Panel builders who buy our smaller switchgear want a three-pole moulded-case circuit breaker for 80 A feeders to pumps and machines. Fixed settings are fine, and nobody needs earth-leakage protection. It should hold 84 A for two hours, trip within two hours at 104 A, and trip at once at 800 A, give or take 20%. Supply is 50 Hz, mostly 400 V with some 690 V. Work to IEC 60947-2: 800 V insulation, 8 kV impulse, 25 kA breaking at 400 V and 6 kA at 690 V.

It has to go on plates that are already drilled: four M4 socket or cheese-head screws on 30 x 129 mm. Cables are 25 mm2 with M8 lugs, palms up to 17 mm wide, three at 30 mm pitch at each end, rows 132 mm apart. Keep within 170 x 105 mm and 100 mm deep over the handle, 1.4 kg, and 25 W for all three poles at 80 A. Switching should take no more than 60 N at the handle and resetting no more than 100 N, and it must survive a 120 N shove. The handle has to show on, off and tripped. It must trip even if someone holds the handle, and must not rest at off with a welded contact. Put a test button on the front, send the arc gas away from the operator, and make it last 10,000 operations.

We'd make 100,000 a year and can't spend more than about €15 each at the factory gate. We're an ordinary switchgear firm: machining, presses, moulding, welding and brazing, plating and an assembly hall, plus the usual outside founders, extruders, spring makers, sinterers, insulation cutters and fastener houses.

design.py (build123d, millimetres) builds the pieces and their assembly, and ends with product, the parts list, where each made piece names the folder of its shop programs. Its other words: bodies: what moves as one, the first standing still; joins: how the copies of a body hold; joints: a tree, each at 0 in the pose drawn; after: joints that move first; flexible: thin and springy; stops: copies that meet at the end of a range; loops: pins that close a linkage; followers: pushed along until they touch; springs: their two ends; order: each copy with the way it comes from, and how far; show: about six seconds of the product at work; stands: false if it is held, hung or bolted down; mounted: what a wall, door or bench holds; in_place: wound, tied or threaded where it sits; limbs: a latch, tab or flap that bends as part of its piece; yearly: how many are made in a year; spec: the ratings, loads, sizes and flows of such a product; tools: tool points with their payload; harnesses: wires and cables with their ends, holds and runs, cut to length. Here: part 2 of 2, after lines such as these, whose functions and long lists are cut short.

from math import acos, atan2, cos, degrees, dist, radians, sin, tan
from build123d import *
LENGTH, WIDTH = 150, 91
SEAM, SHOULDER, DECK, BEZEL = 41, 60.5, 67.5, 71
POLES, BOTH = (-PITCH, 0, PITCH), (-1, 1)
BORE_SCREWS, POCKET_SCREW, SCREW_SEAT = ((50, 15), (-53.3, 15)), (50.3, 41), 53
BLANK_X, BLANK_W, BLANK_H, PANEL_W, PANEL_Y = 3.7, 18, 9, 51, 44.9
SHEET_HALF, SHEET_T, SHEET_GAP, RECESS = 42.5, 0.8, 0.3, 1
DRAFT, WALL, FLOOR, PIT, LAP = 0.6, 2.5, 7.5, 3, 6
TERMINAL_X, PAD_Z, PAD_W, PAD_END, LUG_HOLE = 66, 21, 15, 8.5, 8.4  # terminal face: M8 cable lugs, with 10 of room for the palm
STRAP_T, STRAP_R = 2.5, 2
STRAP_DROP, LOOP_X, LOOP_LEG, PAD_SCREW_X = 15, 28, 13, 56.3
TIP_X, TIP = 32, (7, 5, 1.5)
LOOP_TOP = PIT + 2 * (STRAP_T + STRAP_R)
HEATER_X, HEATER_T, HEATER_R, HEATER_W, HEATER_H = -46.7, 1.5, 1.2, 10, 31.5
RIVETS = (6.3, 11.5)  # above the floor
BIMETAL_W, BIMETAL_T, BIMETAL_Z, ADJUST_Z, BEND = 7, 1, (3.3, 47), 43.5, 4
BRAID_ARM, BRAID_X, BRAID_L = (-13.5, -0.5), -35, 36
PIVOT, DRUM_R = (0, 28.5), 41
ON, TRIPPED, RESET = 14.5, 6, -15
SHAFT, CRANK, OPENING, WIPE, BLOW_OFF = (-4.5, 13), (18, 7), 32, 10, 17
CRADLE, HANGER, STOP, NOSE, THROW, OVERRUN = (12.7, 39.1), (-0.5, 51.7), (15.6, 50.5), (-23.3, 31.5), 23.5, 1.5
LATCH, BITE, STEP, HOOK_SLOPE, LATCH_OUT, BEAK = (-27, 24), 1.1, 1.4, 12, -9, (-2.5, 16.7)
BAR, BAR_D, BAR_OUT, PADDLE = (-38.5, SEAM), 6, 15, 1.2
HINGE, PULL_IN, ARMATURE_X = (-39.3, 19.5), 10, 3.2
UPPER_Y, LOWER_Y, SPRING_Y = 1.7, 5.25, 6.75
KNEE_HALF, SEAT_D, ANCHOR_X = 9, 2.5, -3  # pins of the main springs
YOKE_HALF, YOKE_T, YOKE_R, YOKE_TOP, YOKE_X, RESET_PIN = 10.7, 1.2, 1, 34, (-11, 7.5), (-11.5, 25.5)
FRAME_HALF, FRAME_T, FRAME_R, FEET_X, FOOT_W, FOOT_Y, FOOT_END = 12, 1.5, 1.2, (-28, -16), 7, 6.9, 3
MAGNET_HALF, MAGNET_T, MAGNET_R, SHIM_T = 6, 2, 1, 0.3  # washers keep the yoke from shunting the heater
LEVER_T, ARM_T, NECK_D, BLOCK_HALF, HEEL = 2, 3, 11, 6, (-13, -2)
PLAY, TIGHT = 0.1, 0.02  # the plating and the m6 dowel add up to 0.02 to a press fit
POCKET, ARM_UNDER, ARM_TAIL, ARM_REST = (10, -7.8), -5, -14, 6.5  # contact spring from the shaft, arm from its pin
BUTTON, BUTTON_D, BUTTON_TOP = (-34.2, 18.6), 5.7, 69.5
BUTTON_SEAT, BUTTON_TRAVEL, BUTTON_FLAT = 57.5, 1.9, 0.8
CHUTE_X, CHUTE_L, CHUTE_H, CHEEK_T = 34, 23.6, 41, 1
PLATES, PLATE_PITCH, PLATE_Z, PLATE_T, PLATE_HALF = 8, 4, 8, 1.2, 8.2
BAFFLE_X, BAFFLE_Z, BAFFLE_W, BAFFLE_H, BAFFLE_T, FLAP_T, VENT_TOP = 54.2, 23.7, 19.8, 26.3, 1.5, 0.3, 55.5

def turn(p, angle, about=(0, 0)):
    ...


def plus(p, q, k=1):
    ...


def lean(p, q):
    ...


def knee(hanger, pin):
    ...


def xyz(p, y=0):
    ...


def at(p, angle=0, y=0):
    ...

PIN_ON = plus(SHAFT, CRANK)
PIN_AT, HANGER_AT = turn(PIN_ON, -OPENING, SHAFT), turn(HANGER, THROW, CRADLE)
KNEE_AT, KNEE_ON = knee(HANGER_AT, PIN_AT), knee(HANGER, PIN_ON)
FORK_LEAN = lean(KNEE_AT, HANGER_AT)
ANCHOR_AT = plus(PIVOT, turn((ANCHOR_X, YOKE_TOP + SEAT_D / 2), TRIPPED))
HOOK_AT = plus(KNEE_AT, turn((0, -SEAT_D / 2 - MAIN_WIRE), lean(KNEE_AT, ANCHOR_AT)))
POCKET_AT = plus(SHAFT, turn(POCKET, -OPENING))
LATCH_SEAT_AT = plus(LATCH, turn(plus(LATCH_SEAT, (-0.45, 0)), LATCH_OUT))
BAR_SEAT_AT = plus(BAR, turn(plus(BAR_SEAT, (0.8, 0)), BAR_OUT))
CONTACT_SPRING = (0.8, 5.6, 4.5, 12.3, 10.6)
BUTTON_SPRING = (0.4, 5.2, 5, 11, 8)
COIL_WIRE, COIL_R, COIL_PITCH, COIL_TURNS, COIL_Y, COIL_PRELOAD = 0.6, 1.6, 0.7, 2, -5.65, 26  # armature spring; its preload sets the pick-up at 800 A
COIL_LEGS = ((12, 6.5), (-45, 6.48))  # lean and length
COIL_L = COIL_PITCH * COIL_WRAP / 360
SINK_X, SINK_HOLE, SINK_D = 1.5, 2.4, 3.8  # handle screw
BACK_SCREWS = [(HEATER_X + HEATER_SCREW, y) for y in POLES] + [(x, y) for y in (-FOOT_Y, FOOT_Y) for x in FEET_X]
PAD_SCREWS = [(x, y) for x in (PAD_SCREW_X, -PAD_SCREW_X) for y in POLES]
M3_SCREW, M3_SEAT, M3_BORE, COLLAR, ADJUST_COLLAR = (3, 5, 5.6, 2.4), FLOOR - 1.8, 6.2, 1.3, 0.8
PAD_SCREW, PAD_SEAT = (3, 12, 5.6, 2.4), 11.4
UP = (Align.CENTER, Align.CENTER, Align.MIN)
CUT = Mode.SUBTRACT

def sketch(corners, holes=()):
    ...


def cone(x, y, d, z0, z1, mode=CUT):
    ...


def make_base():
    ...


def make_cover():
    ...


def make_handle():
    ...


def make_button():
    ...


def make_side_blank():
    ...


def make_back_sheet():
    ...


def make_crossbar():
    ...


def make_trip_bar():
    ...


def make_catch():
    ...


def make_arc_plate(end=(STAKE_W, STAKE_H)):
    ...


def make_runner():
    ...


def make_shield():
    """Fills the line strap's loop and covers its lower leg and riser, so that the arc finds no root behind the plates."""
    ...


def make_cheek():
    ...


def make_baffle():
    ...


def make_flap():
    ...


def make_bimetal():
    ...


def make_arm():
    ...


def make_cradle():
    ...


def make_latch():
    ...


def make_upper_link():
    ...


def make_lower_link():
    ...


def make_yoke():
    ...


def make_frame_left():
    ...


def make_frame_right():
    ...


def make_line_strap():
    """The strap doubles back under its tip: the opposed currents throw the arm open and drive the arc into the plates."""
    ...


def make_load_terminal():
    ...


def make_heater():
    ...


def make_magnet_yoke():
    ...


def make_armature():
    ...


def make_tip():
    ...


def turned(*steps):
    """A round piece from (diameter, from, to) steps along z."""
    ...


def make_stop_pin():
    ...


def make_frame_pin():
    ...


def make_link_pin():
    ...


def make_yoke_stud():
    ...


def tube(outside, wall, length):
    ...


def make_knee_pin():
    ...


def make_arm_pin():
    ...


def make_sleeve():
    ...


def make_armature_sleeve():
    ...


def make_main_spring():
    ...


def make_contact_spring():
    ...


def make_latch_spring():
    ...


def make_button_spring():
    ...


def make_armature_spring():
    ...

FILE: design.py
def make_screw(d, length, head_d, head_h, point=0.4):
    """Pan head with a cross recess."""
    with BuildPart() as p:
        revolve(Plane.XZ * sketch([(0, -length), (d / 2 - min(point, d * 0.4), -length), (d / 2, point - length), (d / 2, 0), (head_d / 2, 0), (head_d / 2, head_h * 0.75, head_h * 0.5),
                                   (head_d / 6, head_h, head_h), (0, head_h)]), Axis.Z)
        for plane in (Plane.XZ, Plane.YZ):
            extrude(plane * sketch([(-head_d * 0.32, head_h), (-d / 8, head_h * 0.3), (d / 8, head_h * 0.3), (head_d * 0.32, head_h)]), d / 10, both=True, mode=CUT)
    return p.part


def make_handle_screw():
    with BuildPart() as p:
        revolve(Plane.XZ * sketch([(0, -9.2), (0.2, -9.2), (1.1, -7.4), (1.1, -0.8), (SINK_D / 2, 0), (SINK_D / 2, 0.3), (0, 0.3)]), Axis.Z)
        for plane in (Plane.XZ, Plane.YZ):
            extrude(plane * sketch([(-1, 0.3), (-0.3, -0.8), (0.3, -0.8), (1, 0.3)]), 0.22, both=True, mode=CUT)
    return p.part


def make_screw_seal():
    """Resin that fills the bore over a live screw's head: it insulates and locks it."""
    with BuildPart() as p:
        cone(0, 0, M3_BORE, 0, M3_SEAT, Mode.ADD)
        Cylinder(M3_BORE, RECESS, align=UP, mode=CUT)
        add(at((0, M3_SEAT), 180) * make_screw(*M3_SCREW), mode=CUT)
    return Rot(0, 180, 0) * p.part


def make_nut(d, flats, height):
    with BuildPart() as p:
        with BuildSketch():
            RegularPolygon(flats / 2, 6, major_radius=False)
            Circle(d / 2, mode=CUT)
        extrude(amount=height)
    return p.part


def make_spring_washer(outside, wall, t):
    with BuildPart() as p:
        add(tube(outside, wall, t))
        with Locations(Location((outside / 2, 0, t / 2), (30, 0, 0))):
            Box(outside / 2, 0.12 * wall + 0.1, 4 * t, mode=CUT)
    return p.part


def make_clip(groove, outside, t):
    jaw = 0.42 * groove
    with BuildPart() as p:
        add(tube(outside, (outside - groove) / 2, t))
        extrude(sketch([(x, s * y) for s in BOTH for x, y in ((0, jaw), (groove / 3, jaw), (outside * 2 / 3, outside / 3))[::s]]), 1, mode=CUT)
    return p.part


def make_dowel(d, length):
    with BuildPart() as p:
        Cylinder(d / 2, length, align=UP)
        chamfer(p.edges().filter_by(GeomType.CIRCLE), d / 10)
    return p.part


def make_rivet():
    grip = BIMETAL_T + HEATER_T + SHIM_T + MAGNET_T
    with BuildPart() as p:
        add(turned((2, -grip, 0), (3.5, 0, 1.2), (3.5, -grip - 1.2, -grip)))
        fillet(p.edges().group_by(Axis.Z)[0] + p.edges().group_by(Axis.Z)[-1], 1.1)
    return p.part


def pin_at(p, y=0, way=1):
    """Lays a round piece's z along y."""
    return Location(xyz(p, y), (-90 * way, 0, 0))


TERMINALS = [(x, y) for x in (TERMINAL_X, -TERMINAL_X) for y in POLES]
COVER_SCREWS = [(x, s * y) for x, y in (*BORE_SCREWS, POCKET_SCREW) for s in BOTH]
PAD_TOP, BIMETAL_X = PAD_Z + STRAP_T, HEATER_X + HEATER_T + BIMETAL_T / 2
ARM_LEAN = WIPE - OPENING

if __name__ == "__main__":
    tip, plate, cheek, frame_pin, sleeve = make_tip(), make_arc_plate(), make_cheek(), make_frame_pin(), make_sleeve()
    terminal_screw, cover_screw, m3_screw = make_screw(8, 20, 13.5, 5.2), make_screw(2.9, 22, 5.5, 2.4, 2.3), make_screw(*M3_SCREW)
    assembly = Compound(children=[
        Location() * make_base(),  # Base-1
        Location() * make_cover(),  # Cover-1
        Location((0, 0, RECESS - SHEET_T)) * make_back_sheet(),  # Back sheet-1
        *[Location((BLANK_X, s * (PANEL_Y - 1.45), SEAM - BLANK_H), (90, 90 + 90 * s, 0)) * make_side_blank() for s in BOTH],  # Side blank
        at(PIVOT, TRIPPED) * make_handle(),  # Handle-1
        at(PIVOT, TRIPPED) * at((SINK_X, YOKE_TOP - YOKE_T), 180) * make_handle_screw(),  # Handle screw-1
        Location((*BUTTON, BUTTON_TOP)) * make_button(),  # Trip button-1
        Location((*BUTTON, BUTTON_SEAT)) * make_button_spring(),  # Button spring-1
        Location((*BUTTON, BUTTON_SEAT - 2.52), (0, 0, -90)) * make_clip(1.9, 4.5, 0.5),  # Button clip-1
        *[at((TERMINAL_X, PAD_Z), 0, y) * make_line_strap() for y in POLES],  # Line strap
        *[at((TIP_X, LOOP_TOP), 0, y) * tip for y in POLES],  # Fixed contact
        *[at((TIP_X + TIP[0] / 2 + 0.2, LOOP_TOP + PLATE_T / 2), 0, y) * make_runner() for y in POLES],  # Arc runner
        *[at((LOOP_X, LOOP_TOP - STRAP_T - PLAY), 0, y) * make_shield() for y in POLES],  # Arc shield
        *[at(PIN_AT, ARM_LEAN, y) * Pos(TIP_X - PIN_ON[0], 0, ARM_UNDER - TIP[2]) * tip for y in POLES],  # Moving contact
        *[at(PIN_AT, ARM_LEAN, y) * make_arm() for y in POLES],  # Contact arm
        *[pin_at(PIN_AT, y) * make_arm_pin() for y in POLES],  # Arm pin
        *[pin_at(PIN_AT, y + BLOCK_HALF + 0.02) * make_clip(SEAT_D, 6, 0.4) for y in POLES],  # Arm clip
        *[at(POCKET_AT, -OPENING, y) * make_contact_spring() for y in POLES],  # Contact spring
        at(SHAFT, -OPENING) * make_crossbar(),  # Crossbar-1
        *[Location((-TERMINAL_X, y, PAD_Z), (0, 0, 180)) * make_load_terminal() for y in POLES],  # Load terminal
        *[at((HEATER_X, FLOOR), 0, y) * make_heater() for y in POLES],  # Heater strap
        *[Location((BIMETAL_X, y, FLOOR), (0, 0, 90)) * make_bimetal() for y in POLES],  # Bimetal
        *[at((BIMETAL_X + BIMETAL_T / 2, FLOOR + z), 90, y) * make_rivet() for y in POLES for z in RIVETS],  # Rivet
        *[at((BAR[0] - PADDLE - 8.4, FLOOR + ADJUST_Z), -90, y) * turned((2, -8, 0)) for y in POLES],  # Calibration screw
        *[at((BIMETAL_X - BIMETAL_T / 2, FLOOR + ADJUST_Z), -90, y) * make_nut(2, 4, 1.6) for y in POLES],  # Calibration nut
        *[at(HINGE, 0, y) * make_magnet_yoke() for y in POLES],  # Magnet yoke
        *[at((HEATER_X, FLOOR + z), -90, y) * tube(5, 1.4, SHIM_T) for y in POLES for z in RIVETS],  # Magnet washer
        *[at(HINGE, 0, y) * make_armature() for y in POLES],  # Armature
        *[pin_at(HINGE, y - 10) * make_dowel(2, 20) for y in POLES],  # Armature pin
        *[at(HINGE, 0, y + COIL_Y) * make_armature_spring() for y in POLES],  # Armature spring
        *[pin_at(HINGE, y + MAGNET_HALF - PLAY, -1) * make_armature_sleeve() for y in POLES],  # Armature sleeve
        at(BAR, BAR_OUT + 90) * make_trip_bar(),  # Trip bar-1
        at(BAR, BAR_OUT) * make_catch(),  # Trip catch-1
        Location() * make_frame_left(),  # Frame left-1
        Location() * make_frame_right(),  # Frame right-1
        *[pin_at(p) * frame_pin for p in (CRADLE, LATCH)],  # Frame pin
        pin_at(STOP) * make_stop_pin(),  # Stop pin-1
        *[pin_at(p, s * (LEVER_T / 2 + PLAY), s) * sleeve for p in (CRADLE, LATCH) for s in BOTH],  # Sleeve
        *[pin_at(PIVOT, s * FRAME_HALF, s) * make_yoke_stud() for s in BOTH],  # Yoke stud
        at(PIVOT, TRIPPED) * make_yoke(),  # Handle yoke-1
        pin_at(plus(PIVOT, turn(RESET_PIN, TRIPPED)), -12) * make_dowel(3, 24),  # Reset pin-1
        pin_at(ANCHOR_AT, -KNEE_HALF) * make_dowel(SEAT_D, 2 * KNEE_HALF),  # Anchor pin-1
        at(CRADLE, THROW) * make_cradle(),  # Cradle-1
        at(LATCH, LATCH_OUT) * make_latch(),  # Latch-1
        at(BAR_SEAT_AT, lean(BAR_SEAT_AT, LATCH_SEAT_AT)) * make_latch_spring(),  # Latch spring-1
        pin_at(HANGER_AT) * make_link_pin(),  # Link pin-1
        *[at(KNEE_AT, lean(KNEE_AT, HANGER_AT), s * UPPER_Y) * make_upper_link() for s in BOTH],  # Upper link
        *[at(PIN_AT, lean(PIN_AT, KNEE_AT), s * LOWER_Y) * make_lower_link() for s in BOTH],  # Lower link
        pin_at(KNEE_AT) * make_knee_pin(),  # Knee pin-1
        *[at(HOOK_AT, lean(HOOK_AT, ANCHOR_AT), s * SPRING_Y) * make_main_spring() for s in BOTH],  # Main spring
        *[Location((CHUTE_X, y, FLOOR + PLATE_Z + k * PLATE_PITCH), (180 * k, 0, 0)) * plate for y in POLES for k in range(PLATES)],  # Arc plate
        *[Location((CHUTE_X, y + s * (PLATE_HALF + CHEEK_T / 2), FLOOR), (0, 0, 90 - 90 * s)) * cheek for y in POLES for s in BOTH],  # Chute cheek
        *[Location((BAFFLE_X + BAFFLE_T / 2, y, BAFFLE_Z), (0, 0, 90)) * make_baffle() for y in POLES],  # Vent baffle
        *[Location((BAFFLE_X + BAFFLE_T + FLAP_T / 2, y, BAFFLE_Z), (0, 0, 90)) * make_flap() for y in POLES],  # Vent flap
        *[Location((x, y, PAD_Z - 6.8), (0, 0, 30)) * make_nut(8, 13, 6.8) for x, y in TERMINALS],  # Terminal nut
        *[Location((x, y, PAD_TOP)) * tube(15, 3.3, 1.6) for x, y in TERMINALS],  # Terminal washer
        *[Location((x, y, PAD_TOP + 1.6), (0, 0, -35)) * make_spring_washer(12.7, 2.3, 2) for x, y in TERMINALS],  # Terminal lock washer
        *[Location((x, y, PAD_TOP + 3.6)) * terminal_screw for x, y in TERMINALS],  # Terminal screw
        *[Location((x, y, SCREW_SEAT)) * cover_screw for x, y in COVER_SCREWS],  # Cover screw
        *[Location((x, y, SCREW_SEAT - 1.5)) * tube(7, 1.9, 0.5) for x, y in COVER_SCREWS[4:]],  # Cover washer
        *[Location((x, y, SCREW_SEAT - 1)) * make_spring_washer(5.6, 1.25, 1) for x, y in COVER_SCREWS[4:]],  # Cover lock washer
        *[at((x, M3_SEAT), 180, y) * m3_screw for x, y in BACK_SCREWS],  # Back screw
        *[at((x, PAD_SEAT), 180, y) * make_screw(*PAD_SCREW) for x, y in PAD_SCREWS],  # Pad screw
        *[at((x, 0), 180, y) * make_screw_seal() for x, y in BACK_SCREWS],  # Screw seal
    ])


def made(folder, material, finish, **more):
    return {"folder": folder, "material": material, "finish": finish, **more}


def copies(name, count, first=1):
    return [f"{name}-{n}" for n in range(first, first + count)]


def put(names, way=(0, 0, 1), travel=60):
    return {"put": [names] if isinstance(names, str) else names, "from": way, "travel": travel}


def hinge(name, on, p, limits, **more):
    return {"name": name, "type": "hinge", "on": on, "moves": name, "at": xyz(p), "axis": [0, 1, 0], **({"range": sorted(limits)} if limits else {}), **more}


def move(seconds, cradle, others):
    return {"move": {"cradle": cradle, **others}, "seconds": seconds}


def fold(cradle):
    """The toggle's angle that leaves the contacts fully open, with the cradle pressed down so far."""
    hanger = turn(HANGER_AT, cradle, CRADLE)
    return lean(knee(hanger, PIN_AT), hanger) - lean(KNEE_AT, HANGER_AT) - cradle


STRAIGHT = lean(KNEE_ON, HANGER) - lean(KNEE_AT, HANGER_AT) + THROW
EACH = list(enumerate(POLES, 1))
LEFT, RIGHT, BELOW, AHEAD, BEHIND = (0, 1, 0), (0, -1, 0), (0, 0, -1), (1, 0, 0), (-1, 0, 0)
STEEL, HARD, WIRE, FIBRE = "steel DC01", "case-hardening steel 16MnCr5", "cold-heading steel C10C", "vulcanised fibre"
STRONG = "structural steel S355"
SEALS = copies("Screw seal", len(BACK_SCREWS))
LATCHED = {"cradle": -THROW, "crossbar": 0}

product = {
    "name": "Three-pole moulded-case circuit breaker, 80 A",
    "yearly": 100000,
    "pieces": {
        "Base": made("base", "BMC", "#353237 plastic"),
        "Cover": made("cover", "BMC", "#e0dfda plastic"),
        "Back sheet": made("back_sheet", FIBRE, "#252525 plastic"),
        "Screw seal": made("screw_seal", "cast epoxy", "#252525 plastic"),
        "Side blank": made("side_blank", "PA6-GF30 V0", "#353237 plastic"),
        "Handle": made("handle", "BMC", "#2b2a2a plastic"),
        "Trip button": made("button", "PA6-GF30 V0", "#e5352b plastic"),
        "Crossbar": made("crossbar", "bakelite", "#5a3a26 plastic"),
        "Trip bar": made("trip_bar", "bakelite", "#5a3a26 plastic"),
        "Line strap": made("line_strap", "copper ETP", "silver"),
        "Load terminal": made("load_terminal", "copper ETP", "silver"),
        "Contact arm": made("arm", "copper ETP", "silver"),
        "Fixed contact": made("fixed_tip", "silver contact AgSnO2", "silver"),
        "Moving contact": made("moving_tip", "tungsten-copper contact", "silver"),
        "Heater strap": made("heater", "nickel silver", "nickel"),  # CuNi12Zn24: 0.77 milliohm, 4.9 W at 80 A
        "Bimetal": made("bimetal", "bimetal strip steel", "stainless steel"),  # TB20110, its active side toward the heater
        "Magnet yoke": made("magnet_yoke", STEEL, "zinc steel"),
        "Armature": made("armature", STEEL, "zinc steel"),
        "Frame left": made("frame_left", STRONG, "zinc steel"),
        "Frame right": made("frame_right", STRONG, "zinc steel"),
        "Handle yoke": made("yoke", STRONG, "zinc steel"),
        "Upper link": made("upper_link", STEEL, "zinc steel"),
        "Lower link": made("lower_link", STEEL, "zinc steel"),
        "Cradle": made("cradle", HARD, "blackened steel"),
        "Latch": made("latch", HARD, "blackened steel"),
        "Trip catch": made("catch", HARD, "blackened steel"),
        "Frame pin": made("frame_pin", WIRE, "zinc steel", set=True),
        "Stop pin": made("stop_pin", WIRE, "zinc steel", set=True),
        "Link pin": made("link_pin", WIRE, "zinc steel", set=True),
        "Yoke stud": made("yoke_stud", WIRE, "zinc steel", set=True),
        "Knee pin": made("knee_pin", HARD, "blackened steel"),
        "Arm pin": made("arm_pin", WIRE, "zinc steel"),
        "Sleeve": made("sleeve", "mild steel S235", "zinc steel"),
        "Armature sleeve": made("armature_sleeve", "brass C260", "brass"),
        "Arc runner": made("runner", STEEL, "nickel"),
        "Arc shield": made("shield", "BMC", "#353237 plastic"),
        "Arc plate": made("arc_plate", STEEL, "zinc steel", set=True),
        "Chute cheek": made("cheek", FIBRE, "#8c3b2a plastic"),
        "Vent baffle": made("baffle", FIBRE, "#6b4423 plastic"),
        "Vent flap": made("flap", "aramid paper", "#c4c9c8 plastic"),
        "Main spring": made("main_spring", "spring steel", "blackened steel"),
        "Contact spring": made("contact_spring", "spring steel", "blackened steel"),
        "Latch spring": made("latch_spring", "spring steel", "blackened steel"),
        "Button spring": made("button_spring", "spring steel", "blackened steel"),
        "Armature spring": made("armature_spring", "spring steel", "blackened steel"),
        "Terminal screw": {"bought": "small pan head screw M8x20, cross recess", "material": "steel", "finish": "zinc steel", "grams": 12,
                           "threads": [{"male": True, "d": 8, "pitch": 1.25, "from": [0, 0, 0], "to": [0, 0, -20]}]},
        "Terminal washer": {"bought": "small washer M8, ISO 7092, 8.4 x 15 x 1.6", "material": "steel", "finish": "zinc steel"},
        "Terminal lock washer": {"bought": "spring lock washer M8, DIN 7980, square section, 8.1 x 12.7 x 2", "material": "spring steel", "finish": "zinc steel"},
        "Cover lock washer": {"bought": "spring lock washer M3, DIN 7980, square section, 3.1 x 5.6 x 1", "material": "spring steel", "finish": "zinc steel"},
        "Arm clip": {"bought": "E-clip 2.5, GB 896, 2.5 x 6 x 0.4", "material": "spring steel", "finish": "zinc steel", "flexible": True},
        "Armature pin": {"bought": "ISO2338 2x20", "material": "stainless steel 304", "finish": "stainless steel"},  # takes no flux from the gap
        "Handle screw": {"bought": "countersunk tapping screw ST2.2 x 9.5, ISO 7050", "material": "steel", "finish": "zinc steel",
                         "threads": [{"male": True, "d": 2.2, "pitch": -0.8, "from": [0, 0, -0.8], "to": [0, 0, -9.2]}]},
        **{name: {"bought": size, "finish": "zinc steel"} for name, size in {
            "Terminal nut": "ISO4032 M8", "Cover screw": "TAPPING 2.9x22", "Cover washer": "ISO7089 M3", "Back screw": "ISO7045 M3x5",
            "Calibration screw": "ISO4026 M2x8", "Calibration nut": "ISO4032 M2", "Rivet": "RIVET 2x4.8", "Magnet washer": "ISO7089 M2",
            "Pad screw": "ISO7045 M3x12", "Button clip": "DIN6799 1.9"}.items()},
        "Anchor pin": {"bought": "ISO2338 2.5x18"}, "Reset pin": {"bought": "hardened dowel pin 3 m6 x 24, steel, ISO 8734", "material": "steel", "finish": "steel"},
    },
    "bodies": {
        "case": ["Base-1"],
        "handle": ["Handle-1", "Handle screw-1", "Handle yoke-1", "Reset pin-1", "Anchor pin-1"],
        "cradle": ["Cradle-1"],
        "toggle": ["Upper link-1", "Upper link-2", "Link pin-1", "Knee pin-1"],  # the springs seat the knee pin in the forks
        **{f"link {n}": [f"Lower link-{n}"] for n in (1, 2)},
        "crossbar": ["Crossbar-1", *copies("Contact spring", 3), *copies("Arm pin", 3), *copies("Arm clip", 3)],
        **{f"arm {n}": [f"Contact arm-{n}", f"Moving contact-{n}"] for n, y in EACH},
        "latch": ["Latch-1"],
        "trip bar": ["Trip bar-1", "Trip catch-1"],
        **{f"armature {n}": [f"Armature-{n}"] for n, y in EACH},
        "button": ["Trip button-1", "Button clip-1"],
    },
    "joins": [
        *[[name, "Base-1", "glue"] for name in ("Back sheet-1", *SEALS)],
        ["Reset pin-1", "Handle yoke-1", "press"], ["Trip bar-1", "Trip catch-1", "overmould"],
        ["Yoke stud-1", "Frame right-1", "stake"], ["Yoke stud-2", "Frame left-1", "stake"],
        *[[pin, side, "stake"] for pin in ("Stop pin-1", *copies("Frame pin", 2)) for side in ("Frame left-1", "Frame right-1")],
        *[["Link pin-1", link, "stake"] for link in copies("Upper link", 2)],
        *[[f"Armature pin-{n}", f"Magnet yoke-{n}", "press"] for n, y in EACH],
        *[[f"{a}-{n}", f"{b}-{n}", "solder"] for n, y in EACH  # resistance brazed with silver alloy
          for a, b in (("Fixed contact", "Line strap"), ("Arc runner", "Line strap"), ("Moving contact", "Contact arm"), ("Heater strap", "Load terminal"))],
        *[[p, c, "stake"] for k in range(3) for p in copies("Arc plate", PLATES, PLATES * k + 1) for c in copies("Chute cheek", 2, 2 * k + 1)],
    ],
    "joints": [
        hinge("handle", "case", PIVOT, [RESET - TRIPPED, ON - TRIPPED], after={"cradle": -THROW - OVERRUN, "crossbar": 0}),
        hinge("cradle", "case", CRADLE, [-THROW - OVERRUN, 0]),
        hinge("toggle", "cradle", HANGER_AT, [STRAIGHT, fold(-THROW - OVERRUN)], after={"cradle": -THROW}),  # its last degree comes only in the overrun
        *[hinge(f"link {n}", "toggle", KNEE_AT, None, at=xyz(KNEE_AT, s * LOWER_Y)) for n, s in enumerate(BOTH, 1)],  # the loops limit them to about 75 degrees
        hinge("crossbar", "case", SHAFT, [0, OPENING + 0.1], after={"cradle": -THROW}, holds_by=["Crossbar-1", "Base-1"]),  # the main springs press its heels on the base
        *[hinge(f"arm {n}", "crossbar", PIN_AT, [-WIPE - BLOW_OFF, 0], at=xyz(PIN_AT, y)) for n, y in EACH],
        hinge("latch", "case", LATCH, [-1.5, 4 - LATCH_OUT]),
        hinge("trip bar", "case", BAR, [-BAR_OUT, 0], after=LATCHED),  # it lets go 6 degrees off its stop
        *[hinge(f"armature {n}", "case", HINGE, [-PULL_IN, 0], at=xyz(HINGE, y)) for n, y in EACH],
        {"name": "button", "type": "slide", "on": "case", "moves": "button", "at": [*BUTTON, BUTTON_TOP], "axis": [0, 0, -1], "range": [0, BUTTON_TRAVEL]},
    ],
    "loops": [{"between": [f"link {n}", "crossbar"], "at": xyz(PIN_AT, s * LOWER_Y), "axis": [0, 1, 0]} for n, s in enumerate(BOTH, 1)],
    "followers": [
        {"joint": "latch", "between": ["Latch-1", "Cradle-1"], "toward": 1},
        *[{"joint": f"arm {n}", "between": [f"Moving contact-{n}", f"Fixed contact-{n}"], "toward": 1} for n, y in EACH],
    ],
    "stops": [
        {"joint": "handle", "at": ON - TRIPPED, "between": ["Handle yoke-1", "Stop pin-1"]},
        {"joint": "handle", "at": RESET - TRIPPED, "between": ["Handle-1", "Cover-1"]},
        {"joint": "cradle", "at": 0, "between": ["Cradle-1", "Stop pin-1"]},
        {"joint": "toggle", "at": STRAIGHT, "between": ["Upper link-1", "Sleeve-1"]},
        {"joint": "crossbar", "at": 0, "between": ["Crossbar-1", "Base-1"]},
        {"joint": "trip bar", "at": -BAR_OUT, "between": ["Trip bar-1", "Base-1"]},
        {"joint": "button", "at": 0, "between": ["Button clip-1", "Cover-1"]},
        {"joint": "button", "at": BUTTON_TRAVEL, "between": ["Trip button-1", "Cover-1"]},
        *[{"joint": f"armature {n}", "at": angle, "between": [f"Armature-{n}", other]} for n, y in EACH for angle, other in ((0, "Base-1"), (-PULL_IN, f"Magnet yoke-{n}"))],
    ],
    "springs": [  # a main spring's eyes reach 5.5 beyond knee and anchor, so it always pulls
        *[{"copy": f"Main spring-{n}", "from": ["toggle", xyz(KNEE_AT, s * SPRING_Y)], "to": ["handle", xyz(ANCHOR_AT, s * SPRING_Y)]} for n, s in enumerate(BOTH, 1)],
        *[{"copy": f"Contact spring-{n}", "from": ["crossbar", xyz(POCKET_AT, y)], "to": [f"arm {n}", xyz(plus(POCKET_AT, turn((0, CONTACT_SPRING[4]), -OPENING)), y)]} for n, y in EACH],
        *[{"copy": f"Armature spring-{n}", "from": ["case", xyz(plus(HINGE, turn((-COIL_R, COIL_LEGS[1][1]), COIL_LEGS[1][0])), y + COIL_Y + COIL_L)],
           "to": [f"armature {n}", xyz(plus(HINGE, turn((COIL_R, COIL_LEGS[0][1]), COIL_LEGS[0][0])), y + COIL_Y)]} for n, y in EACH],
        {"copy": "Latch spring-1", "from": ["trip bar", xyz(BAR_SEAT_AT)], "to": ["latch", xyz(LATCH_SEAT_AT)]},
        {"copy": "Button spring-1", "from": ["case", [*BUTTON, BUTTON_SEAT]], "to": ["button", [*BUTTON, BUTTON_SEAT + BUTTON_SPRING[4]]]},
    ],
    "order": [
        *[step for n, y in EACH for step in (
            {"group": f"line {n}", "steps": [{"put": [f"Line strap-{n}"]}, put(f"Fixed contact-{n}"), put(f"Arc runner-{n}"), put(f"Arc shield-{n}", LEFT)]},
            {"group": f"arm {n}", "steps": [{"put": [f"Contact arm-{n}"]}, put(f"Moving contact-{n}", BELOW)]},
            {"group": f"pole {n}", "steps": [  # the braids are welded to the bare heater and arm, between opposed electrodes
                {"put": [f"Heater strap-{n}"]}, put(f"@arm {n}"), *[put(washer, BEHIND) for washer in copies("Magnet washer", 2, 2 * n - 1)],
                {"put": [f"Magnet yoke-{n}"], "path": [[-1, 0, 0], [0, 0, -4], [-25, 0, 0]]}, {"put": [f"Load terminal-{n}"], "path": [[0, 0, -7], [-25, 0, 0]]},
                put(f"Bimetal-{n}"), put(copies("Rivet", 2, 2 * n - 1), AHEAD, 10),
                put(f"Armature sleeve-{n}"), put(f"Armature spring-{n}"), put(f"Armature-{n}"), put(f"Armature pin-{n}", RIGHT)]},
            {"group": f"chute {n}", "steps": [{"put": [f"Chute cheek-{2 * n - 1}"]}, put(copies("Arc plate", PLATES, PLATES * (n - 1) + 1), LEFT), put(f"Chute cheek-{2 * n}", LEFT)]})],
        {"group": "toggle", "steps": [{"put": ["Cradle-1"]}, put("Link pin-1", LEFT), put("Upper link-1", RIGHT), put("Upper link-2", LEFT),
                                      put("Frame pin-1", LEFT), put("Sleeve-1", RIGHT), put("Sleeve-2", LEFT)]},
        {"group": "knee", "steps": [{"put": ["Knee pin-1"]}, put("Lower link-1", RIGHT), put("Lower link-2", LEFT)]},
        {"group": "yoke", "steps": [{"put": ["Handle yoke-1"]}, put("Reset pin-1", LEFT), put(copies("Main spring", 2), BELOW), put("Anchor pin-1", LEFT),
                                    put("Handle-1", xyz(turn((0, 1), TRIPPED))), put("Handle screw-1", xyz(turn((0, -1), TRIPPED)))]},
        {"group": "left side", "steps": [{"put": ["Frame left-1"]}, put("Yoke stud-2", RIGHT)]},
        {"group": "mechanism", "steps": [
            {"put": ["Frame right-1"]}, put(["Yoke stud-1", "Stop pin-1", "Frame pin-2"], LEFT), put("Sleeve-3", LEFT), put("Latch-1", LEFT), put("Sleeve-4", LEFT),
            put("@toggle", LEFT), {"put": ["@yoke"], "path": [[0, 1.25, 0], [0, 0, 50]]}, put("@left side", LEFT)]},
        {"group": "trip bar", "steps": [{"put": ["Trip catch-1"]}, put("Trip bar-1", xyz(turn((-1, 0), BAR_OUT)))]},
        {"group": "contacts", "steps": [
            {"put": ["Crossbar-1"]}, put(copies("Contact spring", 3), xyz(turn((0, 1), -OPENING))), *[put(f"@pole {n}", xyz(turn((0, 1), -OPENING))) for n, y in EACH], put("@knee"),
            *[step for n in (2, 1, 3) for step in ({"put": [f"Arm pin-{n}"], "path": [[0, -14.2, 0], [30, 0, 0]]}, put(f"Arm clip-{n}", BEHIND, 6))]]},
        {"group": "cover", "steps": [{"put": ["Cover-1"]}, put("Button spring-1"), put("Trip button-1"), {"put": ["Button clip-1"], "path": [[0, 8, 0], [0, 0, -40]]}]},
        {"put": ["Base-1"]}, put(copies("Terminal nut", 6)),
        *[put(f"@{group} {n}") for n, y in EACH for group in ("line", "chute")], put("@contacts"), put(copies("Pad screw", 6) + copies("Back screw", 3), BELOW),
        put("@trip bar"), {"put": ["@mechanism"], "path": [xyz(turn((0, 3.5), FORK_LEAN)), [0, 0, 60]]}, put(copies("Back screw", 4, 4), BELOW), put("Latch spring-1"),
        put(copies("Calibration screw", 3), BEHIND), put(copies("Calibration nut", 3), BEHIND),
        put(copies("Vent baffle", 3) + copies("Side blank", 2)), put(copies("Vent flap", 3)),
        put("@cover", travel=80), put(copies("Cover washer", 2)), put(copies("Cover lock washer", 2)), put(copies("Cover screw", 6)),
        {"put": SEALS, "in_place": "poured"}, put("Back sheet-1", BELOW),
        put(copies("Terminal washer", 6)), put(copies("Terminal lock washer", 6)), put(copies("Terminal screw", 6)),
    ],
    # Heat, not force, curls a bimetal evenly along its length
    "limbs": [{"name": f"bimetal {n}", "of": f"Bimetal-{n}", "box": [[-BIMETAL_W, -2, RIVETS[1] + 2.5], [BIMETAL_W, 2, BIMETAL_Z[1] + 1]],
               "at": [BIMETAL_X, y, FLOOR + RIVETS[1] + 2.5], "axis": [0, 1, 0], "range": [0, BEND], "with": [f"Calibration screw-{n}", f"Calibration nut-{n}"]} for n, y in EACH],
    # Two bare 10 mm2 braids a pole, welded to the arm's tail and the heater's foot
    "harnesses": [{"name": f"Braid {n}{side}", "after": f"@arm {n}",
                   "ends": {"arm": {"on": f"Contact arm-{n}", "by": "weld", "at": xyz(plus(PIN_AT, turn(BRAID_ARM, ARM_LEAN)), y + s * ARM_T / 2), "out": xyz(turn((-1, 0.1), ARM_LEAN), s * 0.3)},
                            "heater": {"on": f"Heater strap-{n}", "by": "weld", "at": [BRAID_X, y + s * 3, FLOOR + HEATER_T], "out": [1, 0, 0.7]}},
                   "runs": [["arm", BRAID_L, [-19, y + s * 3.2, 14.5], "heater"]],
                   "wires": [[f"L{n}", "arm.1", "heater.1", "10 mm2 bare flex", 40]]} for n, y in EACH for side, s in zip("ab", BOTH)],
    "show": [
        move(1.2, -THROW - OVERRUN, {"handle": RESET - TRIPPED, "crossbar": 0}),  # reset
        move(0.15, -THROW - OVERRUN, {"trip bar": -BAR_OUT, "crossbar": 0}),
        move(0.8, -THROW, {"handle": 0, "crossbar": 0}),
        move(0.3, -THROW, {"handle": ON - TRIPPED, "toggle": STRAIGHT}),  # snaps on
        move(0.8, -THROW, {"handle": -9, "toggle": STRAIGHT}),
        move(0.3, -THROW, {"handle": RESET - TRIPPED + OVERRUN, "toggle": fold(-THROW)}),  # snaps off
        move(0.8, -THROW, {"handle": 0, "crossbar": 0}),
        move(0.3, -THROW, {"handle": ON - TRIPPED, "toggle": STRAIGHT}),
        move(0.3, -THROW, {"button": 0.45, "toggle": STRAIGHT}),
        move(0.4, -THROW, {"button": BUTTON_TRAVEL, "trip bar": 0, "toggle": STRAIGHT}),  # test trip
        move(0.3, 0, {"toggle": 0}),
        move(0.4, 0, {"handle": 0, "button": 0, "toggle": 0}),
    ],
    "stands": False,
    "mounted": ["Base-1"],
    "spec": {  # breaking capacity and impulse voltage are ratings that only a type test proves
        "volts": 400, "amps": 80, "hz": 50, "ka": 25, "bil_kv": 8, "watts_lost": 20, "grams": 1190, "size": [LENGTH, WIDTH, 87],
        "mates": [*[[f"Terminal screw-{n}", "stud M8", [x, y, PAD_TOP], [0, 0, 1]] for n, (x, y) in enumerate(TERMINALS, 1)], ["Base-1", "holes 129"], ["Base-1", "holes 30"]],
        "swap": {"pull": [0, 0, 1], "grip": "Cover-1", "release": "screws", "live": False, "tools": True},
        "loads": [{"joint": "handle", "newtons": 120}],
    },
}
